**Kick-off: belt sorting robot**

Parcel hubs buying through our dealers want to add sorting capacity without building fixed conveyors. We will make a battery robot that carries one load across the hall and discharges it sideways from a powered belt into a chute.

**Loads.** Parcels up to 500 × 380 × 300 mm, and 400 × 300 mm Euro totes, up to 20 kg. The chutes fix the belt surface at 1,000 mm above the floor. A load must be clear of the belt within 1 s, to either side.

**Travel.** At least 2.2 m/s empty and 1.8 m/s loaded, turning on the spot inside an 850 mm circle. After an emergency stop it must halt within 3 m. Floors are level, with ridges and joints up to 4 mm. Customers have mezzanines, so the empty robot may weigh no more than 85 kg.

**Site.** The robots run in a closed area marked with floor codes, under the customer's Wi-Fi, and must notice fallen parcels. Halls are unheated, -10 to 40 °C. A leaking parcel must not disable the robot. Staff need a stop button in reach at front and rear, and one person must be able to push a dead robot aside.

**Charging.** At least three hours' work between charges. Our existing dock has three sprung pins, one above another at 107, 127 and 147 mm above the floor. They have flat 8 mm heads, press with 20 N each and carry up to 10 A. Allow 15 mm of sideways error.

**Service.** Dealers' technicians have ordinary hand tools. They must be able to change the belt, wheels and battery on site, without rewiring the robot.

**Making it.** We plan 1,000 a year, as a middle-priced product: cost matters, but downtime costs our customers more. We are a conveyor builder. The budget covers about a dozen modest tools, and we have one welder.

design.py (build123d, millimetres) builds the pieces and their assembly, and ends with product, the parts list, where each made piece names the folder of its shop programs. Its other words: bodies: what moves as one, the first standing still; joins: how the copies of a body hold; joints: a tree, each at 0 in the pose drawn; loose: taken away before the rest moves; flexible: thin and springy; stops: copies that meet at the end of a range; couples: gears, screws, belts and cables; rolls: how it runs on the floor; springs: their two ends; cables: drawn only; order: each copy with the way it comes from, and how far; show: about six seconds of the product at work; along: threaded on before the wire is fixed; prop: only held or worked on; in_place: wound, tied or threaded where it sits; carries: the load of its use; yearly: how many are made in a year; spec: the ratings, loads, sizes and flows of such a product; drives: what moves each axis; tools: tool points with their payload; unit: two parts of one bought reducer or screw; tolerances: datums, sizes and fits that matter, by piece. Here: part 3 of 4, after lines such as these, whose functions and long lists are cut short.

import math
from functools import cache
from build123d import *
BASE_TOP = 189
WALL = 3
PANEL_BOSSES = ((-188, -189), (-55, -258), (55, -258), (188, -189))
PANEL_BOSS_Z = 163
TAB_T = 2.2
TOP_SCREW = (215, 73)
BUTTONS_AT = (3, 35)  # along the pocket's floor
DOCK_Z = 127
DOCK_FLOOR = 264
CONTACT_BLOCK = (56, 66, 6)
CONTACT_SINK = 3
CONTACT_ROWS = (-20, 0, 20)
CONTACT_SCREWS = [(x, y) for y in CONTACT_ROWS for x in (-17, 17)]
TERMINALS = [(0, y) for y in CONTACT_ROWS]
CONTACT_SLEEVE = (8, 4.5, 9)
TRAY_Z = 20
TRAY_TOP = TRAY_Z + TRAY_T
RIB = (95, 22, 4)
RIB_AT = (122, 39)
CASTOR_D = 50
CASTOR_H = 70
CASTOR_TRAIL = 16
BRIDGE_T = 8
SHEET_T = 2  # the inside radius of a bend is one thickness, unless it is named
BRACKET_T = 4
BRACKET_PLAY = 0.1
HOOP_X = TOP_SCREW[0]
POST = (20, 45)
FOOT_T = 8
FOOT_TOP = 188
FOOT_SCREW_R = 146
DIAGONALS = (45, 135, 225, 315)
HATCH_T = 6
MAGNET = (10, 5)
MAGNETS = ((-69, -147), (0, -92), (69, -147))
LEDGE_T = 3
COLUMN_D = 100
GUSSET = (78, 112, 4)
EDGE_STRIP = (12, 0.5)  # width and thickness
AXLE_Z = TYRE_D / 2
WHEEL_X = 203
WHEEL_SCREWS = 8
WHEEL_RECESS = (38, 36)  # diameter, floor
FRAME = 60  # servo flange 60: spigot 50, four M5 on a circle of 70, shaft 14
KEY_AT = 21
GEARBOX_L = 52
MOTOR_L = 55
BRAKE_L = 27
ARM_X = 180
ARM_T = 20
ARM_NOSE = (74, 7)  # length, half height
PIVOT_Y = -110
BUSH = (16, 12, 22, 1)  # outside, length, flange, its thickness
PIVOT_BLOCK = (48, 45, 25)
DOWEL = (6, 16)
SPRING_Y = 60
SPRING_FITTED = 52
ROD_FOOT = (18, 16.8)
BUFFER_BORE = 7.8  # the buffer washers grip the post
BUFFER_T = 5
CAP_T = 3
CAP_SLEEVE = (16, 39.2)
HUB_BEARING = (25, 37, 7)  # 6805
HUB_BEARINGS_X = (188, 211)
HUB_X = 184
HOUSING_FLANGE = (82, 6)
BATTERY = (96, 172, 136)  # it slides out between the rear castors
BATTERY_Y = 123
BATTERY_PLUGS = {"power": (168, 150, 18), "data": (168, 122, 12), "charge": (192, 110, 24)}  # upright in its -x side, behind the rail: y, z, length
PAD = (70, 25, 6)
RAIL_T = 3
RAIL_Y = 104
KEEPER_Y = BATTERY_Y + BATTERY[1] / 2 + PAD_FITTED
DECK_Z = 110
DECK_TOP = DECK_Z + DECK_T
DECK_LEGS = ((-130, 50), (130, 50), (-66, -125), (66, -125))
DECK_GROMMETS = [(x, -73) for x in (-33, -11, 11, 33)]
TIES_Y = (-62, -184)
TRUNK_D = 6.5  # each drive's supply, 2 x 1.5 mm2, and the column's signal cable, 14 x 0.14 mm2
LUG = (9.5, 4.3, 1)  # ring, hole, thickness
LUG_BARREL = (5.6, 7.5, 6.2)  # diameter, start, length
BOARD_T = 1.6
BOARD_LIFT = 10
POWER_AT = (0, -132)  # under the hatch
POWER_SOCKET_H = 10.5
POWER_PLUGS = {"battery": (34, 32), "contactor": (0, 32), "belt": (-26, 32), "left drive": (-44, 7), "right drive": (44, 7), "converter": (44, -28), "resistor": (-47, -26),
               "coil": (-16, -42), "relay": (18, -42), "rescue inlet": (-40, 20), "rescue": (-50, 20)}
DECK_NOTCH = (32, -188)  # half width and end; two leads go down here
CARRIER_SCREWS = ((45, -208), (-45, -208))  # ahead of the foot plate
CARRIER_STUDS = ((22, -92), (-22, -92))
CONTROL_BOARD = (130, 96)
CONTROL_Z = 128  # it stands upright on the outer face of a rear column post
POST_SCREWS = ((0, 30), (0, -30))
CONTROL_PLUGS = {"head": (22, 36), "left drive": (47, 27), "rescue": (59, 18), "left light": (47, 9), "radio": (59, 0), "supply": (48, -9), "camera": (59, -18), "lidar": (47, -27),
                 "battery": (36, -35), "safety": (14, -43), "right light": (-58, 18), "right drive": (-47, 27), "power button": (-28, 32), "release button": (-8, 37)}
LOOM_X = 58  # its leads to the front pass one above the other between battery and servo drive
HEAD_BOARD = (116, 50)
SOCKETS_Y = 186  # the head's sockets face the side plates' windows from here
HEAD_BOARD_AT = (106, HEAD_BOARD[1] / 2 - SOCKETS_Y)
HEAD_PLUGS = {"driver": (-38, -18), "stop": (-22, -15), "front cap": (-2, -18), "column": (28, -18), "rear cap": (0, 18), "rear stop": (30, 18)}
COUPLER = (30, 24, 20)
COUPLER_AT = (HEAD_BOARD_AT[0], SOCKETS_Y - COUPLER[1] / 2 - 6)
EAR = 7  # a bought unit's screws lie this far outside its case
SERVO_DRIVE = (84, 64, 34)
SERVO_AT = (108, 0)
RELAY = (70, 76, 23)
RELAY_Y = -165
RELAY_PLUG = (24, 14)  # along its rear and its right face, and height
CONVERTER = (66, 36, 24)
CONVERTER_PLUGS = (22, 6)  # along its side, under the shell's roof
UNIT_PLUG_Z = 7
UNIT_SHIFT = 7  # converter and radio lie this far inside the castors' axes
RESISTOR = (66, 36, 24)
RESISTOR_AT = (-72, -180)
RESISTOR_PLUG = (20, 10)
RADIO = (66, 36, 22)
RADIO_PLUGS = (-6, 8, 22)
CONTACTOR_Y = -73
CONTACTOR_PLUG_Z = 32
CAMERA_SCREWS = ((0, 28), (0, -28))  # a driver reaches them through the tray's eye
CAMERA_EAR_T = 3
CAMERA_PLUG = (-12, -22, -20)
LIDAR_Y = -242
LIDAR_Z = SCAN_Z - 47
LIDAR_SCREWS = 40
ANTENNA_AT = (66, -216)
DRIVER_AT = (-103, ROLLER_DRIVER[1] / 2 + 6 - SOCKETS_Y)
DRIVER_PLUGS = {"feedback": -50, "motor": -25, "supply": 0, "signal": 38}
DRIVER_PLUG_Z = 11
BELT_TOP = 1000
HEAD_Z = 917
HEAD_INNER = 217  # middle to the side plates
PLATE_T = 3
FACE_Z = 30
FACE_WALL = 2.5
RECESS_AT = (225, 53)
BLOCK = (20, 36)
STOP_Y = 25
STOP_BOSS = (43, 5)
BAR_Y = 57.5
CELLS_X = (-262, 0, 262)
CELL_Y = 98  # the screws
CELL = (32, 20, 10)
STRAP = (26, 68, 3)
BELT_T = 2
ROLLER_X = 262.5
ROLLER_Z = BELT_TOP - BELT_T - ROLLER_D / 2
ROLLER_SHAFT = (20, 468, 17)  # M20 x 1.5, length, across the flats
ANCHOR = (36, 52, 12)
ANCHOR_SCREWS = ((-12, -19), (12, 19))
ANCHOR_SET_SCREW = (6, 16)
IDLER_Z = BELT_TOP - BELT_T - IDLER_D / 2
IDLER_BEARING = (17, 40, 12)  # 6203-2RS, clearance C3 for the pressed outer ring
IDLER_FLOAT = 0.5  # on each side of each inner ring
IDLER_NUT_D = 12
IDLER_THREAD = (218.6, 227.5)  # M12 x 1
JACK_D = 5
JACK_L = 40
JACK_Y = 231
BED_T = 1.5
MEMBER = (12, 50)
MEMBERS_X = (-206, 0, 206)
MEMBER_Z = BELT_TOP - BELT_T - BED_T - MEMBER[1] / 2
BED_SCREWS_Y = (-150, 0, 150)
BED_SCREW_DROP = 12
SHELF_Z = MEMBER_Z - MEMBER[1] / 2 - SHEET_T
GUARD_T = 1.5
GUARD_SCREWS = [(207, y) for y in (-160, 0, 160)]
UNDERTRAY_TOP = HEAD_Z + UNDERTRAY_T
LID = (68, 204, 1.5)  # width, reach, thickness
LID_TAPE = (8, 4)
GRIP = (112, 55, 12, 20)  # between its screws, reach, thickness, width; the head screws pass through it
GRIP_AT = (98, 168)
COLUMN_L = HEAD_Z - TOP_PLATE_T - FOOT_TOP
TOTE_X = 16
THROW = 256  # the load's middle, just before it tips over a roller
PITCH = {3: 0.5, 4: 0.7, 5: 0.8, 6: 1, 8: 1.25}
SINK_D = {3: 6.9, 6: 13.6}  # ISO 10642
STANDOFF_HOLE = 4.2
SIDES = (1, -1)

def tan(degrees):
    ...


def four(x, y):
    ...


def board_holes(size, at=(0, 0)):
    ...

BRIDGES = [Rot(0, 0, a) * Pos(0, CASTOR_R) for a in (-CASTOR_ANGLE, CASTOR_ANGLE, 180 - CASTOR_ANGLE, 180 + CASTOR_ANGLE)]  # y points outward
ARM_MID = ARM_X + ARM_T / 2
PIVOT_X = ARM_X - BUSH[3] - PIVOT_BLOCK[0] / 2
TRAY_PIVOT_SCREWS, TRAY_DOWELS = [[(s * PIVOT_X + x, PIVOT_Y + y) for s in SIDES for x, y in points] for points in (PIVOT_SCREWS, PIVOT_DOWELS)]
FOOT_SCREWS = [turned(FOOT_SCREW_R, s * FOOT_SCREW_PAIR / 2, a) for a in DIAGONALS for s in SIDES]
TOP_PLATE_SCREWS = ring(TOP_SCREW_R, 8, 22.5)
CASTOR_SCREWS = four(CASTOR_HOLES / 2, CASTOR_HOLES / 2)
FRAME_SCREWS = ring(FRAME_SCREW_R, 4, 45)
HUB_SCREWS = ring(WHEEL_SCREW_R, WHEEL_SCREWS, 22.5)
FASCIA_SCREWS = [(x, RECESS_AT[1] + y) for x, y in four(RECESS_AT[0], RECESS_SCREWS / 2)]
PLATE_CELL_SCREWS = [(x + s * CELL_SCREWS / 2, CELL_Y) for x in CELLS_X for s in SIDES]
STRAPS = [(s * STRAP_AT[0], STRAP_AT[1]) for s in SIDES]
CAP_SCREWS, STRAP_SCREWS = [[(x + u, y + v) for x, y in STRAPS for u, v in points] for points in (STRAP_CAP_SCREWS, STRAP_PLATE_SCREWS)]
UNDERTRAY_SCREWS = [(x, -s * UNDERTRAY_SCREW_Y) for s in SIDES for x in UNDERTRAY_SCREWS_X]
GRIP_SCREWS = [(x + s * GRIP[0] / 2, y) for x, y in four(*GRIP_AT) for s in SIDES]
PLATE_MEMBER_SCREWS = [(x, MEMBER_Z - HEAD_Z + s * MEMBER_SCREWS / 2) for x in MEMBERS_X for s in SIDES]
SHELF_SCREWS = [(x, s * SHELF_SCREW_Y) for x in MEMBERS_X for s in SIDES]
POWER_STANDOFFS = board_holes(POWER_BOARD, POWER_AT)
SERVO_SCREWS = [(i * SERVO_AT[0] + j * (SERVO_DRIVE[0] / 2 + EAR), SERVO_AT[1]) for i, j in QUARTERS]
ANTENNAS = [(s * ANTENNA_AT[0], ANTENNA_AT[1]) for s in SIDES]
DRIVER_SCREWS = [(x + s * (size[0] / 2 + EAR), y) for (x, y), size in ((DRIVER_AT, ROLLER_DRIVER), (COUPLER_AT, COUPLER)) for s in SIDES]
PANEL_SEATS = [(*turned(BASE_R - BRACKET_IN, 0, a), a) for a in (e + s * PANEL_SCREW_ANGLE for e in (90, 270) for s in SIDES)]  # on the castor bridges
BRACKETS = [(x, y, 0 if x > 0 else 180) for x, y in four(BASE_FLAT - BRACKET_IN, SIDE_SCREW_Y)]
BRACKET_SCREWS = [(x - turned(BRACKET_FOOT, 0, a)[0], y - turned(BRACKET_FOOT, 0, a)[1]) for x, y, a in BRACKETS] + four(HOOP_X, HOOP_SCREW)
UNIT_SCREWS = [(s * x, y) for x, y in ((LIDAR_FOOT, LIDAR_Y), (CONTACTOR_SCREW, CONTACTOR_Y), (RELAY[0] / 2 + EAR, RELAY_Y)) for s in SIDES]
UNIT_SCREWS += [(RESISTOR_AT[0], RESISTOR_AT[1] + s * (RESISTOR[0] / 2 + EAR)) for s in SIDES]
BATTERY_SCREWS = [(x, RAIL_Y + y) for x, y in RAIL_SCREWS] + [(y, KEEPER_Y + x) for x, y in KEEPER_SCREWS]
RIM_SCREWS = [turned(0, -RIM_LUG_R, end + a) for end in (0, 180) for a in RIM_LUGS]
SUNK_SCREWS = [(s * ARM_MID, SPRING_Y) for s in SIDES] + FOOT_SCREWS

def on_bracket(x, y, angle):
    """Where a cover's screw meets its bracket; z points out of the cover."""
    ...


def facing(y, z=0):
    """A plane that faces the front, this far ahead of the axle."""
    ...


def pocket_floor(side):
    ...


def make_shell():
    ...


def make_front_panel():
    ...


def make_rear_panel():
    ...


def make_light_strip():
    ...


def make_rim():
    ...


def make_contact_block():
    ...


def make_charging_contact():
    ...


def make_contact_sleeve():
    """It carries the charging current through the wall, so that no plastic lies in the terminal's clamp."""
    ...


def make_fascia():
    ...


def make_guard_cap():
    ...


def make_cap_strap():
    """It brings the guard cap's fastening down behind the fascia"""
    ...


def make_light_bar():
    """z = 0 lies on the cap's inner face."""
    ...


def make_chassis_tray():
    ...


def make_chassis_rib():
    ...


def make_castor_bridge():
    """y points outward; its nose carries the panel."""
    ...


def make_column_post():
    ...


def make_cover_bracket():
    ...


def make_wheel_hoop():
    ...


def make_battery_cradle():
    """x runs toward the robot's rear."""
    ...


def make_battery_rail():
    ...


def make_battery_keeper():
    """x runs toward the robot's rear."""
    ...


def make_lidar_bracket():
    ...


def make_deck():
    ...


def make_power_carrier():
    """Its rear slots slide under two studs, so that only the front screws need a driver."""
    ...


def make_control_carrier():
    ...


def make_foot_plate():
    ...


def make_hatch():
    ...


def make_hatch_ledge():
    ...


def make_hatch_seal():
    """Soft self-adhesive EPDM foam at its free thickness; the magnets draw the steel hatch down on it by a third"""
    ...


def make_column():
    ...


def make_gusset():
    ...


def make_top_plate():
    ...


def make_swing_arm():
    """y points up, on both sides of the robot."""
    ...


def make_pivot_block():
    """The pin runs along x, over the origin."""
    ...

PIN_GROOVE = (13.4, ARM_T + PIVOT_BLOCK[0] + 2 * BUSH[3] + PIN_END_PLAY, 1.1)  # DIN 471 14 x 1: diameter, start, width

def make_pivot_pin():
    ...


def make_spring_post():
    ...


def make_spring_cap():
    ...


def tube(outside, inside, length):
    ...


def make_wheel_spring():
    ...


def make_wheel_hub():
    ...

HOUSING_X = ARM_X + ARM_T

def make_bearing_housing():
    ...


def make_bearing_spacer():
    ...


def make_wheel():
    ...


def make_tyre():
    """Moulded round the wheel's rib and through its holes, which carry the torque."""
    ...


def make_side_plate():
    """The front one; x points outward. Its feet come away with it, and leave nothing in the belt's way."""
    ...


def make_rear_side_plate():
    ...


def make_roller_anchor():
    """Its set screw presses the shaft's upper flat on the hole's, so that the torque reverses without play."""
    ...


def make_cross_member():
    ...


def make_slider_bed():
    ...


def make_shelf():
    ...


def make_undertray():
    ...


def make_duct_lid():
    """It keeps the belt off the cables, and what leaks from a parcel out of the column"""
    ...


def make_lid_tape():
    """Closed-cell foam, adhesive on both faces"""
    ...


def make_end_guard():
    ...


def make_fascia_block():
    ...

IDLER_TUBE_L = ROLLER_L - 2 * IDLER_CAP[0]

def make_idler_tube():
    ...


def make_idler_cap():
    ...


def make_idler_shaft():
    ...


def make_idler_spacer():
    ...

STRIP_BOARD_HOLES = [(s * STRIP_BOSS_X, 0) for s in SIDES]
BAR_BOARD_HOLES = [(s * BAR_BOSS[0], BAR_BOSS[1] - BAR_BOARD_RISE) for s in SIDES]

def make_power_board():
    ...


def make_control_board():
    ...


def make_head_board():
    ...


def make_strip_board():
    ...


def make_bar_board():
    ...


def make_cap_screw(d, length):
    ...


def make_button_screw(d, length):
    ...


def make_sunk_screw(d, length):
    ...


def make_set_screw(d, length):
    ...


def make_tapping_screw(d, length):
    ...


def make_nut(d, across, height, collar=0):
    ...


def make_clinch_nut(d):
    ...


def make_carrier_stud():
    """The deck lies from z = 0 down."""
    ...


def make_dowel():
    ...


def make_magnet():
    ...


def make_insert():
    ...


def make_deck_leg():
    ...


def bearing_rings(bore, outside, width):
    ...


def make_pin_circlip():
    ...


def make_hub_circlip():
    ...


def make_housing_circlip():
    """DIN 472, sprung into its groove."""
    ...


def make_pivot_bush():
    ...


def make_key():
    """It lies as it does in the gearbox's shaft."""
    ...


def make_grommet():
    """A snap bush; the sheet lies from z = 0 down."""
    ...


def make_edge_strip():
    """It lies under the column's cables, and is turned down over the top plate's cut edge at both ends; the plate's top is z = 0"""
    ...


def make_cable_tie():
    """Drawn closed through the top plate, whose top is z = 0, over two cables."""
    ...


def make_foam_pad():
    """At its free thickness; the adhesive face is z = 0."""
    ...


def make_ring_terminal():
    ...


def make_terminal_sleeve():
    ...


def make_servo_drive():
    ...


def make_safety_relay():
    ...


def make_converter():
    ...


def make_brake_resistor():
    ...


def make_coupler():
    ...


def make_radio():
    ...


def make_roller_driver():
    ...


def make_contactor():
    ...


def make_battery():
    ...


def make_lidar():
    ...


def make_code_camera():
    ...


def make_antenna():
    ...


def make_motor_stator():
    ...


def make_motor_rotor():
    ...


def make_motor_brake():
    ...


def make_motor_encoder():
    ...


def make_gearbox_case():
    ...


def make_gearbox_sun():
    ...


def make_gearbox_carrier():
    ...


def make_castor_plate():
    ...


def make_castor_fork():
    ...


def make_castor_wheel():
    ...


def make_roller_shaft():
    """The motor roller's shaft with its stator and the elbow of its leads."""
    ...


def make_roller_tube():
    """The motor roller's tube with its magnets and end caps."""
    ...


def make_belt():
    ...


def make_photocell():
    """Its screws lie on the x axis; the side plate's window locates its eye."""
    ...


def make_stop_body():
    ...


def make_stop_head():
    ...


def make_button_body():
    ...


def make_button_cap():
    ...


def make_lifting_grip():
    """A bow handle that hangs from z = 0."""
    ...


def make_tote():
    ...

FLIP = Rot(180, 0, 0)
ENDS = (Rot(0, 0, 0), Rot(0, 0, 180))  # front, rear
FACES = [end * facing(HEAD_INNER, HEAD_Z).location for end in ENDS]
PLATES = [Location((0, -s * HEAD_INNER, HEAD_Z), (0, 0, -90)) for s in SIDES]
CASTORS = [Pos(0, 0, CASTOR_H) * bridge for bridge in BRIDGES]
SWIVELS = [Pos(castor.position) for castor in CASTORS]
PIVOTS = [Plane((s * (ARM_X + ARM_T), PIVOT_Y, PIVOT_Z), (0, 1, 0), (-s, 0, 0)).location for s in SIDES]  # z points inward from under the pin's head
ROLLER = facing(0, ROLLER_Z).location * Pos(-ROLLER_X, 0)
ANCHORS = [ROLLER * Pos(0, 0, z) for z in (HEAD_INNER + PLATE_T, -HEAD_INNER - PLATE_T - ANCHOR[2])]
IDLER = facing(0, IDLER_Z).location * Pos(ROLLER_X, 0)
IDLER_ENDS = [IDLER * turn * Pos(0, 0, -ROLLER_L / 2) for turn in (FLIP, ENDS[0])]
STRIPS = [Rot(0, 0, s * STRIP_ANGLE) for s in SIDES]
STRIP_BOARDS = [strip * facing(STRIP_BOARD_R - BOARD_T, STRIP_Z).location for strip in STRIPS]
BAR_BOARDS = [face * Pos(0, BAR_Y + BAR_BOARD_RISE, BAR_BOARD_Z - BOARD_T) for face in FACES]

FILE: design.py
DOCK = ENDS[1] * facing(DOCK_FLOOR, DOCK_Z).location
LUGS = [DOCK * Pos(*p, CONTACT_BLOCK[2] - CONTACT_SINK - CONTACT_SLEEVE[2]) * FLIP for p in TERMINALS]
STOPS = [face * Pos(0, STOP_Y, FACE_Z + STOP_BOSS[1]) * end for face, end in zip(FACES, ENDS)]  # both leads leave toward +x
BUTTONS = [ENDS[1] * pocket_floor(1).location * Pos(u, 0) for u in BUTTONS_AT]
RAILS = [Pos(0, RAIL_Y, TRAY_TOP + SHEET_T) * end for end in ENDS]
NOSE_TOP = AXLE_Z + ARM_NOSE[1]
SPRING_TOP = NOSE_TOP + SPRING_FITTED
RADIO_PLACE, CONVERTER_PLACE = [castor * Location((0, -UNIT_SHIFT, BRIDGE_T), (0, 0, 90)) for castor in CASTORS[2:]]
CONTROL_CARRIER = Rot(0, 0, DIAGONALS[0] + 90) * facing(FOOT_SCREW_R + POST[0] / 2, CONTROL_Z).location
CONTROL_FACE = CONTROL_CARRIER * Pos(0, 0, BOARD_LIFT + BOARD_T)
RESISTOR_PLACE = Location((*RESISTOR_AT, TRAY_TOP), (0, 0, 90))
LEDGE_TOP = FOOT_TOP - FOOT_T
COLUMN_TOP = FOOT_TOP + COLUMN_L
MOTOR_X = ARM_X - GEARBOX_L
JACK_TIP = RECESS_AT[0] + BLOCK[0] / 2


def axles(x):
    """The right and the left place on the axle; z points outward."""
    return [Plane((s * x, 0, AXLE_Z), (0, 1, 0), (s, 0, 0)).location for s in SIDES]


def spread(places, points, z=0):
    return [place * Pos(x, y, z) for place in places for x, y in points]


if __name__ == "__main__":
    each = lambda piece, places: [place * piece for place in places]
    level = lambda points, z, turn=ENDS[0]: [Pos(x, y, z) * turn for x, y in points]
    hub_inner, hub_outer = bearing_rings(*HUB_BEARING)
    idler_inner, idler_outer = bearing_rings(*IDLER_BEARING)
    gusset_places = [Pos(0, 0, z) * turn * Rot(0, 0, a) * Pos(COLUMN_D / 2, GUSSET[2] / 2) * Rot(90, 0, 0) for z, turn in ((FOOT_TOP, ENDS[0]), (COLUMN_TOP, FLIP)) for a in DIAGONALS]
    anchor_screws = [ANCHORS[k] * Pos(*p, z) * turn for k, z, turn in ((0, ANCHOR[2], ENDS[0]), (1, 0, FLIP)) for p in ANCHOR_SCREWS]
    bed_screws = [Location((s * (MEMBERS_X[2] + MEMBER[0] / 2 + BED_T), y, BELT_TOP - BELT_T - BED_T - BED_SCREW_DROP), (0, 90 * s, 0)) for s in SIDES for y in BED_SCREWS_Y]
    standoffs = level(POWER_STANDOFFS, DECK_TOP) + spread([CONTROL_CARRIER], board_holes(CONTROL_BOARD)) + level(board_holes(HEAD_BOARD, HEAD_BOARD_AT), SHELF_Z)
    springs = [(s * ARM_MID, SPRING_Y) for s in SIDES]
    assembly = Compound(children=[
        Location((0, 0, TRAY_Z)) * make_chassis_tray(),  # Chassis tray-1
        *each(make_chassis_rib(), level([(x, y + RIB[2] / 2) for x, y in four(*RIB_AT)], TRAY_TOP, Plane.XZ.location)),  # Chassis rib
        *each(make_castor_bridge(), [Pos(0, 0, TRAY_TOP) * bridge for bridge in BRIDGES]),  # Castor bridge
        *each(make_castor_plate(), CASTORS),  # Castor plate
        *each(make_castor_fork(), [c * Rot(0, 0, -90) for c in SWIVELS]),  # Castor fork
        *each(make_castor_wheel(), [c * Location((0, CASTOR_TRAIL, CASTOR_D / 2 - CASTOR_H), (0, 90, 0)) for c in SWIVELS]),  # Castor wheel
        *each(make_button_screw(6, 10), spread([c * FLIP for c in CASTORS], CASTOR_SCREWS, 2)),  # Castor screw
        *each(make_column_post(), [Rot(0, 0, a) * Pos(FOOT_SCREW_R, 0, TRAY_TOP) for a in DIAGONALS]),  # Column post
        *each(make_sunk_screw(6, 20), level(SUNK_SCREWS, TRAY_Z + SINK_D[6] / 2 - 1.12 * 6, FLIP)),  # Tray screw
        *each(make_cover_bracket(), [Location((x, y, TRAY_TOP), (0, 0, a)) * Pos(-BRACKET_PLAY, 0) for x, y, a in BRACKETS]),  # Cover bracket
        *each(make_wheel_hoop(), [Location((s * HOOP_X, 0, TRAY_TOP), (0, 0, -90 * s)) for s in SIDES]),  # Wheel hoop
        *each(make_button_screw(4, 10), level(BRACKET_SCREWS, TRAY_TOP + BRACKET_T)),  # Bracket screw
        *each(make_pivot_block(), level([(s * PIVOT_X, PIVOT_Y) for s in SIDES], TRAY_TOP)),  # Pivot block
        *each(make_dowel(), level(TRAY_DOWELS, TRAY_TOP - DOWEL[1] / 2)),  # Pivot dowel
        *each(make_cap_screw(6, 35), level(TRAY_PIVOT_SCREWS, TRAY_TOP + PIVOT_BLOCK[2])),  # Pivot screw
        *each(make_pivot_pin(), PIVOTS),  # Pivot pin
        *each(make_pin_circlip(), [p * Pos(0, 0, PIN_GROOVE[1] + 0.05) for p in PIVOTS]),  # Pin circlip
        *each(make_swing_arm(), level([(s * ARM_MID - ARM_T / 2, 0) for s in SIDES], AXLE_Z, Plane.YZ.location)),  # Swing arm
        *each(make_pivot_bush(), [p * Pos(0, 0, ARM_T + BUSH[3] + z) * turn for z, turn in ((0, FLIP), (PIVOT_BLOCK[0], ENDS[0])) for p in PIVOTS]),  # Pivot bush
        *each(make_spring_post(), level(springs, TRAY_TOP)),  # Spring post
        *each(tube(ROD_FOOT[0], BUFFER_BORE, BUFFER_T), level(springs, TRAY_TOP + ROD_FOOT[1])),  # Droop stop
        *each(tube(CAP_SLEEVE[0], BUFFER_BORE, BUFFER_T), level(springs, SPRING_TOP - CAP_SLEEVE[1] - BUFFER_T)),  # Bump stop
        *each(make_wheel_spring(), level(springs, NOSE_TOP)),  # Wheel spring
        *each(make_spring_cap(), level(springs, SPRING_TOP, FLIP)),  # Spring cap
        *each(make_nut(8, 13, 6.8, 2.4), level(springs, SPRING_TOP + CAP_T)),  # Spring nut
        *each(make_bearing_housing(), axles(HOUSING_X)),  # Bearing housing
        *each(make_cap_screw(5, 35), spread(axles(HOUSING_X + HOUSING_FLANGE[1]), FRAME_SCREWS)),  # Housing screw
        *each(hub_inner, [a for x in HUB_BEARINGS_X for a in axles(x)]),  # Hub bearing inner
        *each(hub_outer, [a for x in HUB_BEARINGS_X for a in axles(x)]),  # Hub bearing outer
        *each(make_bearing_spacer(), axles(HUB_BEARINGS_X[0] + HUB_BEARING[2])),  # Bearing spacer
        *each(make_housing_circlip(), axles(HUB_BEARINGS_X[1] - 1.5)),  # Housing circlip
        *each(make_hub_circlip(), axles(HUB_BEARINGS_X[0] - 1.25)),  # Hub circlip
        *each(make_wheel_hub(), axles(HUB_X)),  # Wheel hub
        *each(make_wheel(), axles(WHEEL_X)),  # Wheel
        *each(make_tyre(), axles(WHEEL_X)),  # Tyre
        *each(make_cap_screw(4, 12), spread(axles(WHEEL_X + WHEEL_RECESS[1]), HUB_SCREWS)),  # Wheel screw
        *each(make_gearbox_case(), axles(ARM_X)),  # Gearbox case
        *each(make_gearbox_sun(), axles(ARM_X)),  # Gearbox sun
        *each(make_gearbox_carrier(), axles(ARM_X)),  # Gearbox carrier
        *each(make_key(), axles(ARM_X + KEY_AT)),  # Shaft key
        *each(make_motor_stator(), axles(MOTOR_X)),  # Motor stator
        *each(make_motor_rotor(), axles(MOTOR_X)),  # Motor rotor
        *each(make_motor_brake(), axles(MOTOR_X - MOTOR_L - BRAKE_L)),  # Motor brake
        *each(make_motor_encoder(), axles(MOTOR_X - MOTOR_L - BRAKE_L)),  # Motor encoder
        *each(make_cap_screw(5, 16), spread([a * FLIP for a in axles(MOTOR_X - 8)], FRAME_SCREWS)),  # Motor screw
        Location((0, BATTERY_Y, TRAY_TOP), (0, 0, 90)) * make_battery_cradle(),  # Battery cradle-1
        Location((0, BATTERY_Y, TRAY_TOP + SHEET_T)) * make_battery(),  # Battery-1
        *each(make_battery_rail(), RAILS),  # Battery rail
        Location((0, KEEPER_Y, TRAY_TOP), (0, 0, 90)) * make_battery_keeper(),  # Battery keeper-1
        Location((0, KEEPER_Y, TRAY_TOP + PAD[1]), (-90, 0, 0)) * make_foam_pad(),  # Foam pad-1
        *each(make_button_screw(5, 12), level(BATTERY_SCREWS[:4], TRAY_TOP + SHEET_T + RAIL_T) + level(BATTERY_SCREWS[4:], TRAY_TOP + BRACKET_T)),  # Holder screw
        Location((0, LIDAR_Y, TRAY_TOP)) * make_lidar_bracket(),  # Lidar bracket-1
        Location((0, LIDAR_Y, LIDAR_Z)) * make_lidar(),  # Lidar-1
        *each(make_button_screw(3, 8), level([(s * LIDAR_SCREWS / 2, LIDAR_Y) for s in SIDES], LIDAR_Z - SHEET_T, FLIP)),  # Lidar screw
        Location((0, CONTACTOR_Y, TRAY_TOP)) * make_contactor(),  # Contactor-1
        Location((0, RELAY_Y, TRAY_TOP)) * make_safety_relay(),  # Safety relay-1
        RESISTOR_PLACE * make_brake_resistor(),  # Brake resistor-1
        *each(make_button_screw(4, 10), level(UNIT_SCREWS, TRAY_TOP + SHEET_T)),  # Unit screw
        CONVERTER_PLACE * make_converter(),  # Converter-1
        RADIO_PLACE * make_radio(),  # Radio-1
        *each(make_button_screw(4, 10), spread((RADIO_PLACE, CONVERTER_PLACE), [(s * (CONVERTER[0] / 2 + EAR), 0) for s in SIDES], SHEET_T)),  # Bridge screw
        *each(make_deck_leg(), level(DECK_LEGS, TRAY_TOP)),  # Deck standoff
        Location((0, 0, DECK_Z)) * make_deck(),  # Deck-1
        *each(make_button_screw(5, 12), level(DECK_LEGS, DECK_TOP)),  # Deck screw
        *each(make_grommet(), level(DECK_GROMMETS, DECK_TOP)),  # Grommet
        Location((0, 0, DECK_TOP)) * make_power_carrier(),  # Power carrier-1
        CONTROL_CARRIER * make_control_carrier(),  # Control carrier-1
        *each(make_carrier_stud(), level(CARRIER_STUDS, DECK_TOP)),  # Carrier stud
        *each(make_clinch_nut(4), level(CARRIER_SCREWS, DECK_Z, FLIP)),  # Carrier nut
        *each(make_button_screw(4, 10), level(CARRIER_SCREWS, DECK_TOP + SHEET_T) + spread([CONTROL_CARRIER], POST_SCREWS, SHEET_T)),  # Carrier screw
        *each(tube(STANDOFF_HOLE, 3, BOARD_LIFT), standoffs),  # Board standoff
        Location((*POWER_AT, DECK_TOP + BOARD_LIFT)) * make_power_board(),  # Power board-1
        CONTROL_CARRIER * Pos(0, 0, BOARD_LIFT) * make_control_board(),  # Control board-1
        Location((*HEAD_BOARD_AT, SHELF_Z + BOARD_LIFT)) * make_head_board(),  # Head board-1
        *each(make_button_screw(3, 8), [p * Pos(0, 0, BOARD_LIFT + BOARD_T) for p in standoffs]),  # Board screw
        Location((0, 0, DECK_Z)) * make_code_camera(),  # Code camera-1
        *each(make_button_screw(3, 8), level(CAMERA_SCREWS, DECK_Z - CAMERA_EAR_T, FLIP)),  # Camera screw
        *each(make_clinch_nut(3), level(CAMERA_SCREWS, DECK_TOP)),  # Camera nut
        *each(make_servo_drive(), level([(s * SERVO_AT[0], SERVO_AT[1]) for s in SIDES], DECK_TOP)),  # Servo drive
        *each(make_button_screw(4, 8), level(SERVO_SCREWS, DECK_TOP + SHEET_T) + level(DRIVER_SCREWS, SHELF_Z + 2 * SHEET_T)),  # Drive screw
        *each(make_clinch_nut(4), level(SERVO_SCREWS, DECK_Z, FLIP) + level(DRIVER_SCREWS, SHELF_Z, FLIP)),  # Drive nut
        *each(make_antenna(), level(ANTENNAS, DECK_TOP)),  # Antenna
        *each(make_nut(6, 10, 3), level(ANTENNAS, DECK_Z, FLIP)),  # Antenna nut
        *each(make_rim(), ENDS),  # Rim
        *each(make_button_screw(4, 10), level(RIM_SCREWS, TRAY_TOP + WALL)),  # Rim screw
        *each(make_shell(), ENDS),  # Shell
        ENDS[0] * make_front_panel(),  # Front panel-1
        ENDS[1] * make_rear_panel(),  # Rear panel-1
        *each(make_tapping_screw(3.5, 13), [end * Location((x, y + TAB_T, PANEL_BOSS_Z), (-90, 0, 0)) for end in ENDS for x, y in PANEL_BOSSES]),  # Panel screw
        *each(make_button_screw(4, 8), [on_bracket(*b) * Pos(0, 0, WALL) for b in PANEL_SEATS + BRACKETS] + level(four(*TOP_SCREW), BASE_TOP)),  # Cover screw
        *each(make_light_strip(), STRIPS),  # Light strip
        *each(make_strip_board(), STRIP_BOARDS),  # Strip board
        *each(make_light_bar(), [face * Pos(0, BAR_Y, FACE_Z - FACE_WALL) for face in FACES]),  # Light bar
        *each(make_bar_board(), BAR_BOARDS),  # Bar board
        *each(make_tapping_screw(2.9, 9.5), [p * FLIP for p in spread(STRIP_BOARDS, STRIP_BOARD_HOLES) + spread(BAR_BOARDS, BAR_BOARD_HOLES)]),  # Lamp screw
        DOCK * make_contact_block(),  # Contact block-1
        *each(make_charging_contact(), [DOCK * Pos(0, y, CONTACT_BLOCK[2] - CONTACT_SINK) for y in CONTACT_ROWS]),  # Charging contact
        *each(make_button_screw(4, 10), spread([DOCK * FLIP], CONTACT_SCREWS, WALL)),  # Dock screw
        *each(make_contact_sleeve(), [lug * FLIP for lug in LUGS]),  # Contact sleeve
        *each(make_ring_terminal(), LUGS),  # Ring terminal
        *each(make_terminal_sleeve(), LUGS),  # Terminal sleeve
        *each(make_button_screw(4, 14), [lug * Pos(0, 0, LUG[2]) for lug in LUGS]),  # Terminal screw
        *each(make_stop_body(), STOPS),  # Stop button body
        *each(make_stop_head(), STOPS),  # Stop button head
        *each(make_nut(22, 26, 5), [stop * Pos(0, 0, -FACE_WALL - 5) for stop in STOPS]),  # Stop button nut
        BUTTONS[0] * make_button_body(),  # Release button body-1
        BUTTONS[1] * make_button_body(),  # Push button body-1
        BUTTONS[0] * make_button_cap(),  # Release button-1
        BUTTONS[1] * make_button_cap(),  # Power button-1
        BUTTONS[0] * Pos(0, 0, -WALL - 3) * make_nut(19, 22, 3),  # Release button nut-1
        BUTTONS[1] * Pos(0, 0, -WALL - 3) * make_nut(19, 22, 3),  # Push button nut-1
        Location((0, 0, LEDGE_TOP)) * make_foot_plate(),  # Foot plate-1
        Location((0, 0, FOOT_TOP - HATCH_T)) * make_hatch(),  # Hatch-1
        Location((0, 0, LEDGE_TOP - LEDGE_T)) * make_hatch_ledge(),  # Hatch ledge-1
        Location((0, 0, LEDGE_TOP)) * make_hatch_seal(),  # Hatch seal-1
        *each(make_magnet(), level(MAGNETS, FOOT_TOP - HATCH_T - MAGNET[1])),  # Hatch magnet
        *each(make_button_screw(6, 20), level(FOOT_SCREWS, FOOT_TOP)),  # Foot screw
        Location((0, 0, FOOT_TOP)) * make_column(),  # Column-1
        *each(make_gusset(), gusset_places),  # Gusset
        Location((0, 0, COLUMN_TOP)) * make_top_plate(),  # Top plate-1
        *each(make_button_screw(6, 16), level(TOP_PLATE_SCREWS, COLUMN_TOP, FLIP)),  # Head screw
        Location((0, 0, HEAD_Z)) * make_undertray(),  # Undertray-1
        *each(make_clinch_nut(6), level(TOP_PLATE_SCREWS, UNDERTRAY_TOP)),  # Head nut
        *each(make_lifting_grip(), level(four(*GRIP_AT), HEAD_Z)),  # Lifting grip
        *each(make_button_screw(6, 16), level(GRIP_SCREWS, UNDERTRAY_TOP)),  # Grip screw
        *each(make_cable_tie(), level([(0, y) for y in TIES_Y], HEAD_Z)),  # Cable tie
        Location((0, 0, HEAD_Z)) * make_edge_strip(),  # Edge strip-1
        Location((0, 0, UNDERTRAY_TOP)) * make_lid_tape(),  # Lid tape-1
        Location((0, 0, UNDERTRAY_TOP + LID_TAPE[1])) * make_duct_lid(),  # Duct lid-1
        *each(make_button_screw(5, 8), level(UNDERTRAY_SCREWS, HEAD_Z, FLIP)),  # Undertray screw
        *each(make_end_guard(), [end * Pos(0, 0, HEAD_Z) for end in ENDS]),  # End guard
        *each(make_clinch_nut(4), spread(ENDS, GUARD_SCREWS, UNDERTRAY_TOP + GUARD_T)),  # Guard nut
        *each(make_button_screw(4, 10), [p * FLIP for p in spread(ENDS, GUARD_SCREWS, HEAD_Z)]),  # Guard screw
        PLATES[0] * make_side_plate(),  # Side plate-1
        PLATES[1] * make_rear_side_plate(),  # Rear side plate-1
        *each(make_cross_member(), [Pos(x, 0, MEMBER_Z) for x in MEMBERS_X]),  # Cross member
        *each(make_button_screw(5, 16), spread(FACES, PLATE_MEMBER_SCREWS, PLATE_T)),  # Member screw
        Location((0, 0, BELT_TOP - BELT_T - BED_T)) * make_slider_bed(),  # Slider bed-1
        *each(make_button_screw(4, 10), bed_screws),  # Bed screw
        Location((0, 0, SHELF_Z)) * make_shelf(),  # Shelf-1
        *each(make_button_screw(4, 10), level(SHELF_SCREWS, SHELF_Z, FLIP)),  # Shelf screw
        Location((*DRIVER_AT, SHELF_Z + SHEET_T)) * make_roller_driver(),  # Roller driver-1
        Location((*COUPLER_AT, SHELF_Z + SHEET_T)) * make_coupler(),  # Coupler-1
        ROLLER * make_roller_shaft(),  # Motor roller stator-1
        ROLLER * make_roller_tube(),  # Motor roller tube-1
        *each(make_roller_anchor(), ANCHORS),  # Roller anchor
        *each(make_cap_screw(5, 16), anchor_screws),  # Anchor screw
        *each(make_set_screw(*ANCHOR_SET_SCREW), [a * Location((0, -ROLLER_SHAFT[2] / 2 - ANCHOR_SET_SCREW[1], ANCHOR[2] / 2), (90, 0, 0)) for a in ANCHORS]),  # Anchor set screw
        IDLER * make_idler_shaft(),  # Idler shaft-1

        IDLER * Pos(0, 0, -IDLER_TUBE_L / 2) * make_idler_tube(),  # Idler tube-1
        *each(make_idler_cap(), IDLER_ENDS),  # Idler cap
        *each(idler_inner, IDLER_ENDS),  # Idler bearing inner
        *each(idler_outer, IDLER_ENDS),  # Idler bearing outer
        *each(make_idler_spacer(), [end * FLIP * Pos(0, 0, IDLER_FLOAT) for end in IDLER_ENDS]),  # Idler spacer
        *each(make_set_screw(JACK_D, JACK_L), level([(JACK_TIP + JACK_L, -s * JACK_Y) for s in SIDES], IDLER_Z, Rot(0, 90, 0))),  # Jack screw
        *each(make_nut(IDLER_NUT_D, 18, 6), [IDLER * turn * Pos(0, 0, HEAD_INNER + PLATE_T) for turn in (ENDS[0], FLIP)]),  # Idler nut
        facing(0, BELT_TOP - BELT_T).location * make_belt(),  # Belt-1
        *each(make_fascia_block(), spread(FACES, [(s * RECESS_AT[0], RECESS_AT[1]) for s in SIDES], PLATE_T)),  # Fascia block
        *each(make_button_screw(4, 10), [p * FLIP for p in spread(FACES, FASCIA_SCREWS)]),  # Block screw
        *each(make_fascia(), FACES),  # Fascia
        *each(make_button_screw(4, 10), spread(FACES, FASCIA_SCREWS, PLATE_T + BLOCK[0] + FACE_WALL)),  # Fascia screw
        *each(make_photocell(), spread(FACES, [(x, CELL_Y) for x in CELLS_X], PLATE_T)),  # Photocell
        *each(make_button_screw(3, 8), [p * FLIP for p in spread(FACES, PLATE_CELL_SCREWS)]),  # Cell screw
        *each(make_guard_cap(), FACES),  # Guard cap
        *each(make_insert(), [p * FLIP for p in spread(FACES, CAP_SCREWS, PLATE_T + STRAP[2])]),  # Cap insert
        *each(make_sunk_screw(3, 8), [p * FLIP for p in spread(FACES, CAP_SCREWS, PLATE_T + SINK_D[3] / 2 - 1.12 * 3)]),  # Cap screw
        *each(make_cap_strap(), spread(FACES, STRAPS, PLATE_T)),  # Cap strap
        *each(make_button_screw(4, 8), spread(FACES, STRAP_SCREWS, PLATE_T + STRAP[2])),  # Strap screw
        Location((TOTE_X, 0, BELT_TOP)) * make_tote(),  # Tote-1
    ])


# Product

SILVER, GREY, BLACK, ZINC = "#b4b6b8 paint", "#85878a paint", "#151517 paint", "zinc steel"
STEEL, FREE_CUTTING, ALU, ALU_SHEET = "mild steel S235", "free-cutting steel 11SMnPb30", "aluminium 6061-T6", "aluminium 5052-H32"
MOTOR = "brushless servo motor frame 60, 48 V 200 W, 0.64 N m, 3000 rpm, with 24 V spring brake and 2500-line encoder"
GEARBOX = "planetary gearbox frame 60, 8:1, 18 N m, keyed shaft 14"
MOTOR_ROLLER = "direct-drive motor roller 67 x 428, 48 V 400 W, 6 N m, with Hall sensors and encoder, power lead with L-coded M12 plug, feedback lead with 12-pin plug"
CASTOR = "swivel castor, top plate 60 x 60, 50 x 20 polyurethane on ball bearings, trail 16, 60 kg"
STOP = "emergency stop button 22 mm, 30 mm head, short body, twist release, 2 NC"
BUTTON = "panel push button 19 mm, momentary, flush, 2 NO, 5 A, lit 24 V"
LATCHING_BUTTON = "panel push button 19 mm, latching, flush, 1 NO and 1 NC, 5 A, lit 24 V"
RING_TERMINAL = "crimp ring terminal M4, yellow, 4-6 mm2"
HANDS = ((1, 1, "right"), (2, -1, "left"))
ABOVE, BELOW, FRONT, REAR = (0, 0, 1), (0, 0, -1), (0, -1, 0), (0, 1, 0)


def made(material, finish, *names, **more):
    return {name: {"folder": name.lower().replace(" ", "_"), "material": material, "finish": finish, **more} for name in names}


def standard(size, *names, finish="stainless steel"):
    return {name: {"bought": size, "finish": finish} for name in names}


def unit(name, material, finish, grams, *threads):
    return {"bought": name, "material": material, "finish": finish, "grams": grams, **({"threads": list(threads)} if threads else {})}


def thread(d, start, end, at=(0, 0), male=False, pitch=None):
    return {"male": male, "d": d, "pitch": pitch or PITCH[d], "from": [*at, start], "to": [*at, end]}


def run(name, first, last):
    return [f"{name}-{k}" for k in range(first, last + 1)]


def lot(name, k, count):
    """The k-th lot of so many copies."""
    return run(name, (k - 1) * count + 1, k * count)


def put(copies, way=ABOVE, travel=40):
    return {"put": [copies] if isinstance(copies, str) else copies, "from": list(way), "travel": travel}


def group(name, first, *steps):
    return {"group": name, "steps": [{"put": [first] if isinstance(first, str) else first}, *steps]}


def spot(place, *at):
    return tuple((place * Pos(*at)).position)


def way_of(place, sign=1):
    return tuple(place.z_axis.direction * sign)


def lead(d, *corners, finish="black rubber", start_on="frame"):
    """A cable along these corners, bent round each at 3.3 diameters."""
    points = [Vector(c) for c in corners]
    ways = [(b - a).normalized() for a, b in zip(points, points[1:])]
    marks = [(points[0], ways[0])]
    for corner, a, b in zip(points[1:], ways, ways[1:]):
        reach = max(3.3 * d * tan(a.get_angle(b) / 2), d)
        marks += [(corner - a * reach, a), (corner + b * reach, b)]
    marks.append((points[-1], ways[-1]))
    return {"d": d, "finish": finish, "through": [["frame" if k else start_on, [round(v, 2) for v in at], [round(v, 3) for v in way]] for k, (at, way) in enumerate(marks)]}


def rise(plug, z):
    """From a plug on a board straight up to z."""
    return [plug, (*plug[:2], z)]


def drop(plug, z):
    return rise(plug, z)[::-1]


def plugs(places, at, z, height=6):
    return {name: (at[0] + x, at[1] + y, z + BOARD_LIFT + BOARD_T + height) for name, (x, y) in places.items()}


def from_control(name, out, *along):
    """From a plug of the control board straight out, then along the board to each (x, out)."""
    x, y = CONTROL_PLUGS[name]
    return [spot(CONTROL_FACE, u, y, w) for u, w in ((x, 6), (x, out), *along)]


def loom(name, *onward):
    """From the control board round its edge, forward beside the battery, and on at that height through these places."""
    corners, z = from_control(name, 29, (84, 29)), 143 + 0.6 * CONTROL_PLUGS[name][1]
    return [*corners, (LOOM_X, 177, corners[0][2]), (LOOM_X, 150, corners[0][2]), *[(*p, z) for p in ((LOOM_X, 60), (LOOM_X, 24), *onward)]]


def down_to(corners, plug):
    return [*corners, *drop(plug, corners[-1][2])]


def base_cables():
    low, power = plugs(POWER_PLUGS, POWER_AT, DECK_TOP), plugs(POWER_PLUGS, POWER_AT, DECK_TOP, POWER_SOCKET_H)
    drive_front, drive_z = SERVO_AT[1] - SERVO_DRIVE[1] / 2 - 4, DECK_TOP + 18
    pack = {name: (-BATTERY[0] / 2 - 4, y, z) for name, (y, z, _) in BATTERY_PLUGS.items()}
    relay_back, relay_side, relay_z, notch = RELAY_Y + RELAY[1] / 2 + 4, RELAY_Y + RELAY_PLUG[0], TRAY_TOP + RELAY_PLUG[1], DECK_NOTCH[1] - 10
    converter = [[spot(CONVERTER_PLACE, x, -CONVERTER[1] / 2 - out, UNIT_PLUG_Z) for out in (22, 4)] for x in CONVERTER_PLUGS]
    radio = [[spot(RADIO_PLACE, x, RADIO[1] / 2 + out, UNIT_PLUG_Z) for out in (26, 4)] for x in RADIO_PLUGS]
    pole = lambda name, s: (power[name][0] + 3.6 * s, *power[name][1:])
    signals = {"right": [*from_control("right drive", 22, (-76, 22), (-76, -18)), (141, 10, 159)], "left": loom("left drive", (-141, 24))}
    cables = [lead(4, *rise(pole("contactor", s), 152), *drop((10 * s, CONTACTOR_Y, TRAY_TOP + 56), 152), finish="red rubber") for s in SIDES]
    for s, colour in ((1, "black rubber"), (-1, "red rubber")):
        side, y, z = pack["power"]
        corners = [(side, y, z + 3.6 * s), (-68, y, z + 3.6 * s), (-68, 120, 170 + 3 * s), (-68, -20, 170 + 3 * s)]
        cables.append(lead(4, *down_to(corners, pole("battery", s)), finish=colour))
    for k, s, hand in HANDS:
        x, arm = s * SERVO_AT[0], f"{hand} arm"
        motor, encoder = s * (MOTOR_X - 33), s * (MOTOR_X - MOTOR_L - BRAKE_L - 8)
        past_lidar = [(s * ANTENNA_AT[0] - 24, *radio[k][0][1:])]
        cables += [
            lead(6, (motor, -FRAME / 2 - 4, AXLE_Z), (motor, -62, AXLE_Z), (x - 11 * s, -62, drive_z), (x - 11 * s, drive_front, drive_z), finish="orange rubber", start_on=arm),
            lead(4.5, (encoder, -FRAME / 2 - 4, AXLE_Z), (encoder, -56, AXLE_Z), (x - 33 * s, -56, drive_z), (x - 33 * s, drive_front, drive_z), finish="green rubber", start_on=arm),
            lead(TRUNK_D, *rise(power[f"{hand} drive"], 165), (s * 75, -100, 165), (x + 11 * s, -56, drive_z), (x + 11 * s, drive_front, drive_z), finish="red rubber"),
            lead(4, *down_to(signals[hand], (x + 33 * s, -62, drive_z)), (x + 33 * s, drive_front, drive_z), finish="yellow rubber"),
            lead(2, *down_to(radio[k][::-1] + past_lidar, (*ANTENNAS[k - 1], DECK_TOP - 8))),
        ]
    (left, way_up), right, (eye_x, eye_y, eye_z) = DECK_GROMMETS[0], DECK_GROMMETS[3], spot(Pos(0, -4, DECK_Z), *CAMERA_PLUG)
    return cables + [
        lead(4, *rise(power["converter"], 152), (80, -180, 152), *converter[0], finish="red rubber"),
        lead(4, *loom("supply", (62, -120), (78, -150)), *converter[1]),
        lead(3, *loom("radio", (-62, -46), (-62, -110), (-85, -140)), *radio[0]),
        lead(3, *down_to(loom("rescue"), low["rescue"])),
        lead(5, *rise(power["resistor"], 153), *drop(spot(RESISTOR_PLACE, *RESISTOR_PLUG, RESISTOR[2] + 4), 153), finish="red rubber"),
        lead(3, *loom("battery", (-LOOM_X, 24), (-LOOM_X, 60), (-66, pack["data"][1])), pack["data"]),
        lead(3.5, *loom("camera", (left - 3, way_up)), (left - 3, way_up, 50), (eye_x, -42, 50), (eye_x, -42, eye_z), (eye_x, eye_y, eye_z)),  # its loop lets the camera down through the tray
        lead(3, *loom("lidar", (left + 3, way_up)), (left + 3, way_up, LIDAR_Z + 16), (left + 3, -130, LIDAR_Z + 16), (0, LIDAR_Y + 43, LIDAR_Z + 16), (0, LIDAR_Y + 29, LIDAR_Z + 16)),
        lead(5, *loom("safety", (right[0], 6)), (*right, 131), (*right, relay_z), (RELAY_PLUG[0], relay_back + 12, relay_z), (RELAY_PLUG[0], relay_back, relay_z), finish="yellow rubber"),
        lead(3.5, *rise(low["relay"], 145), (low["relay"][0], notch, 145), (low["relay"][0], notch, 72), *drop((54, relay_side, relay_z), 72), (RELAY[0] / 2 + 4, relay_side, relay_z), finish="yellow rubber"),
        lead(3.5, *rise(low["coil"], 145), (low["coil"][0], notch, 145), (low["coil"][0], notch, TRAY_TOP + CONTACTOR_PLUG_Z), (0, -130, TRAY_TOP + CONTACTOR_PLUG_Z),
             (0, CONTACTOR_Y - 22, TRAY_TOP + CONTACTOR_PLUG_Z), finish="yellow rubber"),
    ]


def cover_cables():
    """Each lies in a service loop, so that its cover comes 300 off before a plug is pulled."""
    lamps = {"right": [*from_control("right light", 16, (-76, 16), (-76, -8)), (142, 35, 151), (62, -46, 151)], "left": loom("left light", (-62, -46))}
    cables = []
    for k, s, hand in HANDS:
        loop = [(s * x, y, z) for x, y, z in ((62, -125, 149), (66, -160, 162), (85, -222, 162), (184, -70, 156), (202, -76, 156))]
        cables.append(lead(2.5, *down_to(lamps[hand] + loop, spot(STRIP_BOARDS[k - 1], 0, 5, -2))))
    for lug, above, colour in zip(LUGS, (-6, 0, 6), ("black rubber", "yellow rubber", "red rubber")):
        barrel, (y, z, _) = spot(lug, sum(LUG_BARREL[1:]), 0, LUG_BARREL[0] / 2), BATTERY_PLUGS["charge"]
        loop = [(*p, z + above) for p in ((-64, 222), (-204, 108), (-182, 88), (-78, y), (-BATTERY[0] / 2 - 4, y))]
        cables.append(lead(4, barrel, (-64, *barrel[1:]), *loop, finish=colour))
    for button, name in zip(BUTTONS, ("release button", "power button")):
        loop = from_control(name, 41, (-68, 41), (-68, 62), (85, 62))
        cables.append(lead(3, *down_to([*loop, (-60, *loop[-1][1:])], spot(button, 0, 0, -50)), spot(button, 0, 0, -28)))
    return cables


def head_cables():
    power, head = plugs(POWER_PLUGS, POWER_AT, DECK_TOP, POWER_SOCKET_H), plugs(HEAD_PLUGS, HEAD_BOARD_AT, SHELF_Z, 2.4)
    mouth, duct, socket_z = SOCKETS_Y - 2, HEAD_INNER + 20, SHELF_Z + SHEET_T + DRIVER_PLUG_Z
    driver = {name: (DRIVER_AT[0] + x, -mouth, socket_z) for name, x in DRIVER_PLUGS.items()}
    board = {name: (x, -mouth, z) for name, (x, y, z) in head.items()}
    into = lambda plug, depth: [(plug[0], -depth, plug[2]), plug]
    riser, floor, low = TRUNK_D / 2 + 0.1, HEAD_Z + EDGE_STRIP[1] + TRUNK_D / 2 + 0.05, HEAD_Z + 9
    out_of_column = lambda x, plug: [(x, 0, floor), (x, -LID[1], floor), (x, -duct, low), (0.6 * plug[0], -duct, low), *into(plug, duct)]
    stop, roller_y = spot(STOPS[0], 8, 0, -18), -HEAD_INNER - 21.5
    from_roller = lambda plug, z: [(4.3 - ROLLER_X, roller_y, z - 4.3), (30 - ROLLER_X, roller_y, z - 30), (plug[0] - 36, roller_y, z - 30), *into(plug, -roller_y)]
    stop_loop = [(x, -HEAD_INNER - 11, low + z) for x, z in ((70, 0), (160, 0), (160, 23.5), (112, 23.5))]  # it lets the front fascia come off
    cables = [
        lead(TRUNK_D, *rise(power["belt"], 160), (-riser, 0, 160), *out_of_column(-riser, driver["supply"]), finish="red rubber"),
        lead(TRUNK_D, *loom("head", (riser, 0)), *out_of_column(riser, board["column"])),
        lead(7, *from_roller(driver["motor"], ROLLER_Z), finish="orange rubber"),
        lead(4.5, *from_roller(driver["feedback"], ROLLER_Z + 8.5), finish="green rubber"),
        lead(3.5, stop, (30, *stop[1:]), *stop_loop, *into(board["stop"], HEAD_INNER + 11), finish="yellow rubber"),
        lead(3, *into(driver["signal"], HEAD_INNER + 9)[::-1], *into(board["driver"], HEAD_INNER + 9)),
        lead(4.5, head["rear cap"], (COUPLER_AT[0], COUPLER_AT[1] - COUPLER[1] / 2 - 4, socket_z)),
        lead(3.5, *[(x, -y, z) for x, y, z in (stop, (30, *stop[1:]), *stop_loop[:3])], (head["rear stop"][0], HEAD_INNER + 11, head["rear stop"][2]), head["rear stop"],
             finish="yellow rubber"),  # it unplugs at the button, and goes back through the window when the belt is changed
    ]
    for k, s, (x, _, z) in ((0, -1, board["front cap"]), (1, 1, (*COUPLER_AT, socket_z))):
        y, cell_z, window, lamp = s * (HEAD_INNER + 10), HEAD_Z + CELL_Y - 11, HEAD_Z + 64, spot(BAR_BOARDS[k], 0, 8, -2.4)
        deep, half = s * (HEAD_INNER + 20), CELL[0] / 2
        inward = lambda aside: [(x + aside, y, window), (x + aside, s * (HEAD_INNER - 6), window), (x + aside, s * (mouth + 14), z), (x + aside, s * mouth, z)]
        cables += [
            lead(2.5, lamp, (*lamp[:2], cell_z - 7), (-150, deep, cell_z - 7), (-150, deep, cell_z + 11), (x - 50, deep, cell_z + 11), *inward(-5)),  # with its loop the cap can lie on the belt
            lead(2.5, (half, y, cell_z), (x - 12, y, cell_z), *inward(0)),
            lead(2.5, (CELLS_X[2] - half, y, cell_z), (x + 32, y, cell_z), *inward(5)),
            lead(2.5, (CELLS_X[0] + half, y, cell_z), (-half, y, cell_z)),
        ]
    return cables


def drive_steps(k, s, hand):
    out, inner = (s, 0, 0), (-s, 0, 0)
    bearing = lambda n: [f"Hub bearing inner-{n}", f"Hub bearing outer-{n}"]
    return [
        group(f"{hand} wheel", f"Wheel-{k}", {"put": [f"Tyre-{k}"], "in_place": "poured"}),
        group(f"{hand} hub", f"Bearing housing-{k}", put(bearing(k + 2), inner), put(f"Housing circlip-{k}", inner), put(f"Wheel hub-{k}", out, 60),
              put(f"Bearing spacer-{k}", inner), put(bearing(k), inner), put(f"Hub circlip-{k}", inner)),
        group(f"{hand} gearbox", [f"Gearbox {n}-{k}" for n in ("case", "sun", "carrier")], put(f"Shaft key-{k}", REAR),
              put([f"Motor {n}-{k}" for n in ("stator", "rotor", "brake", "encoder")], inner), put(lot("Motor screw", k, 4), inner, 120)),
        group(f"{hand} pivot", f"Pivot block-{k}", put(f"Pivot bush-{k}", out), put(f"Pivot bush-{k + 2}", inner)),
        group(f"{hand} drive", f"Swing arm-{k}", put(f"Pivot pin-{k}", out, 90), put(f"@{hand} hub", out), put(f"@{hand} gearbox", inner, 60),
              put(lot("Housing screw", k, 4), out, 70), put(f"@{hand} pivot", inner, 70), put(f"Pin circlip-{k}", inner),
              put(f"@{hand} wheel", out, 60), put(lot("Wheel screw", k, WHEEL_SCREWS), out)),
        put(f"@{hand} drive", ABOVE, 160),
    ]


def plate_steps(k, way):
    back = tuple(-v for v in way)
    return [put(lot("Fascia block", k, 2) + lot("Photocell", k, 3), way), put(lot("Block screw", k, 4) + lot("Cell screw", k, 6), back)]


def cap_steps(k, way):
    back = tuple(-v for v in way)
    return [
        group(f"guard cap {k}", f"Guard cap-{k}", put(lot("Cap insert", k, 4), back), put(f"Light bar-{k}", back), put(f"Bar board-{k}", back), put(lot("Lamp screw", k + 2, 2), back),
              put(lot("Cap strap", k, 2), back), put(lot("Cap screw", k, 4), back)),
        put(f"@guard cap {k}", way), put(lot("Strap screw", k, 4), way),
    ]


def stop_steps(k):
    return [put([f"Stop button body-{k}", f"Stop button head-{k}"], way_of(STOPS[k - 1]), 70), put(f"Stop button nut-{k}", way_of(STOPS[k - 1], -1))]


def hinge(name, on, moves, at, axis, **more):
    return {"name": name, "type": "hinge", "on": on, "moves": moves, "at": list(at), "axis": list(axis), **more}


def eased(distance, ramp):
    """The seconds that a smooth move takes within this ramp."""
    return math.ceil(10 * math.sqrt(6 * abs(distance) / 1000 / ramp)) / 10


SHOW_RUN = 600
TOTE_STOPS = (0, THROW - TOTE_X, -THROW - TOTE_X, 0)

product = {
    "name": "Belt sorting robot",
    "yearly": 1000,
    "pieces": {
        **made("ABS", SILVER, "Shell", "Rim", "Fascia"),
        **made("ABS", "#131316 plastic", "Rear panel", "Guard cap"),
        **made("PC", "#131316 plastic", "Front panel"),
        **made("PC", "#eceaff plastic", "Light strip", "Light bar"),
        **made("acetal (POM)", "black plastic", "Contact block"),
        **made("copper", "silver", "Charging contact"),
        **made("brass C360", "brass", "Contact sleeve"),
        **made("TPU", "black rubber", "Tyre"),  # polyurethane, 90 Shore A
        **made("foam", "black rubber", "Hatch seal", "Lid tape"),
        **made(STEEL, BLACK, "Chassis tray", "Chassis rib", "Castor bridge", "Side plate", "Rear side plate", "Lidar bracket"),
        **made(STEEL, GREY, "Hatch"),
        **made(STEEL, "#d9b23c paint", "End guard"),
        **made(STEEL, ZINC, "Column post", "Cover bracket", "Wheel hoop", "Battery cradle", "Battery rail", "Battery keeper", "Swing arm", "Roller anchor", "Cap strap"),
        **made("structural steel S355", ZINC, "Idler tube"),
        **made("steel C45", ZINC, "Wheel hub", "Pivot pin"),
        **made("steel C45", ZINC, "Idler shaft", threads=[thread(IDLER_NUT_D, s * IDLER_THREAD[0], s * IDLER_THREAD[1], male=True, pitch=1) for s in SIDES]),
        **made(FREE_CUTTING, ZINC, "Spring post", "Spring cap", "Bearing housing", "Bearing spacer", "Idler spacer"),
        **made("spring steel", "blackened steel", "Wheel spring"),
        **made("stainless steel 304", "stainless steel", "Slider bed"),
        **made(ALU, GREY, "Column", "Foot plate", "Top plate", "Gusset", "Hatch ledge"),
        **made(ALU, "aluminium", "Wheel", "Pivot block", "Cross member", "Fascia block", "Idler cap"),
        **made(ALU_SHEET, SILVER, "Undertray"),
        **made(ALU_SHEET, "aluminium", "Deck", "Shelf", "Duct lid", "Power carrier", "Control carrier"),
        **made("FR4", "green", "Power board", "Control board", "Head board", "Strip board", "Bar board"),
        **standard("ISO7380 M3x8", "Lidar screw", "Board screw", "Camera screw", "Cell screw"),
        **standard("ISO7380 M4x8", "Cover screw", "Drive screw", "Strap screw"),
        **standard("ISO7380 M4x10", "Bracket screw", "Unit screw", "Bridge screw", "Rim screw", "Dock screw", "Guard screw", "Bed screw", "Shelf screw", "Block screw", "Fascia screw", "Carrier screw"),
        **standard("ISO7380 M4x14", "Terminal screw"),
        **standard("ISO7380 M5x8", "Undertray screw"),
        **standard("ISO7380 M5x12", "Holder screw", "Deck screw"),
        **standard("ISO7380 M5x16", "Member screw"),
        **standard("ISO7380 M6x10", "Castor screw"),
        **standard("ISO7380 M6x16", "Head screw", "Grip screw"),
        **standard("ISO7380 M6x20", "Foot screw"),
        **standard("ISO10642 M6x20", "Tray screw"),
        **standard("ISO4762 M4x12", "Wheel screw"),
        **standard("ISO4762 M5x16", "Motor screw", "Anchor screw"),
        **standard("ISO4762 M5x35", "Housing screw"),
        **standard("ISO4762 M6x35", "Pivot screw"),
        **standard("ISO2338 {}x{}".format(*DOWEL), "Pivot dowel", finish="steel"),
        **standard("MAGNET {}x{}".format(*MAGNET), "Hatch magnet", finish="nickel"),
        **standard("ISO4026 M{}x{}".format(*ANCHOR_SET_SCREW), "Anchor set screw"),
        **standard(f"ISO4026 M{JACK_D}x{JACK_L}", "Jack screw"),
        **standard("TAPPING 2.9x9.5", "Lamp screw"),
        **standard("ISO10642 M3x8", "Cap screw"),
        **standard("INSERT M3x6", "Cap insert", finish="brass"),
        **standard("TAPPING 3.5x13", "Panel screw"),
        **standard("ISO4035 M12x1", "Idler nut", finish=ZINC),
        **standard("ISO7040 M8", "Spring nut", finish=ZINC),
        **standard("ISO4035 M6", "Antenna nut", finish=ZINC),
        **standard("CLINCH M3", "Camera nut", finish=ZINC),
        **standard("CLINCH M4", "Drive nut", "Guard nut", "Carrier nut", finish=ZINC),
        **standard("CLINCH M6", "Head nut", finish=ZINC),
        **standard(f"STANDOFF M3x{BOARD_LIFT}", "Board standoff", finish=ZINC),
        **standard("BEARING 6805", "Hub bearing inner", "Hub bearing outer", finish="steel"),
        **standard("BEARING 6203", "Idler bearing inner", "Idler bearing outer", finish="steel"),
        "Pin circlip": {**unit("shaft circlip DIN 471 14 x 1, groove 13.4 x 1.1", "spring steel", "blackened steel", 0.65), "flexible": True},
        "Hub circlip": {**unit("shaft circlip DIN 471 25 x 1.2, groove 23.9 x 1.3", "spring steel", "blackened steel", 1.8), "flexible": True},
        "Housing circlip": {**unit("bore circlip DIN 472 37 x 1.5, groove 39 x 1.6", "spring steel", "blackened steel", 3.7), "flexible": True},
        "Shaft key": unit("round-ended shaft key 5 x 5 x 20, supplied with the gear unit", "steel C45", "steel", 3.7),
        "Pivot bush": unit("flanged composite bush 14 x 16 x 12, flange 22", "mild steel strip with sintered bronze and PTFE lining", "steel", 5.58),
        "Deck standoff": unit("male-female hexagon standoff M5 x 80 + 8, 8 across flats, steel", "steel", ZINC, 34, thread(5, 0, -8, male=True), thread(5, DECK_Z - TRAY_TOP, DECK_Z - TRAY_TOP - 12)),
        "Carrier stud": unit("self-clinching keyhole stud for a 5.4 mm hole and a 2 mm sheet", "stainless steel 303", "stainless steel", 0.9),
        "Grommet": {**unit("nylon snap-in grommet for a 16 mm hole, bore 14, 3.2 mm panel", "PA6", "black plastic", 0.5), "flexible": True},
        "Cable tie": {**unit("cable tie 3.6 x 140, nylon, 180 N", "pa66", "grey plastic", 0.4), "flexible": True},
        "Edge strip": unit("self-adhesive urethane rubber edge protection tape 12 x 0.5, cut to 170", "rubber", "grey rubber", 1.2),
        "Ring terminal": unit(RING_TERMINAL, "copper, tinned", "tin", 1.48),
        "Terminal sleeve": unit(RING_TERMINAL, "pvc", "yellow plastic", 0.19),
        "Foam pad": unit("self-adhesive EPDM foam pad 70 x 25 x 6", "foam", "black rubber", 1.4),
        "Lifting grip": unit("bow handle, 112 between screws, 55 high, glass-filled nylon, M6 inserts, 500 N", "PA6", "black plastic", 60, *[thread(6, 0, -12, (s * GRIP[0] / 2, 0)) for s in SIDES]),
        "Droop stop": unit("urethane rubber washer 18 x 7.8 x 5, 90 Shore A", "rubber", "black rubber", 1.2),
        "Bump stop": unit("urethane rubber washer 16 x 7.8 x 5, 90 Shore A", "rubber", "black rubber", 0.9),
        "Castor plate": unit(CASTOR, "steel", ZINC, 86),
        "Castor fork": unit(CASTOR, "steel", ZINC, 95),
        "Castor wheel": unit(CASTOR, "polyurethane", "dark grey plastic", 70),
        "Motor stator": unit(MOTOR, "aluminium", "black paint", 640),
        "Motor rotor": unit(MOTOR, "steel", "steel", 300),
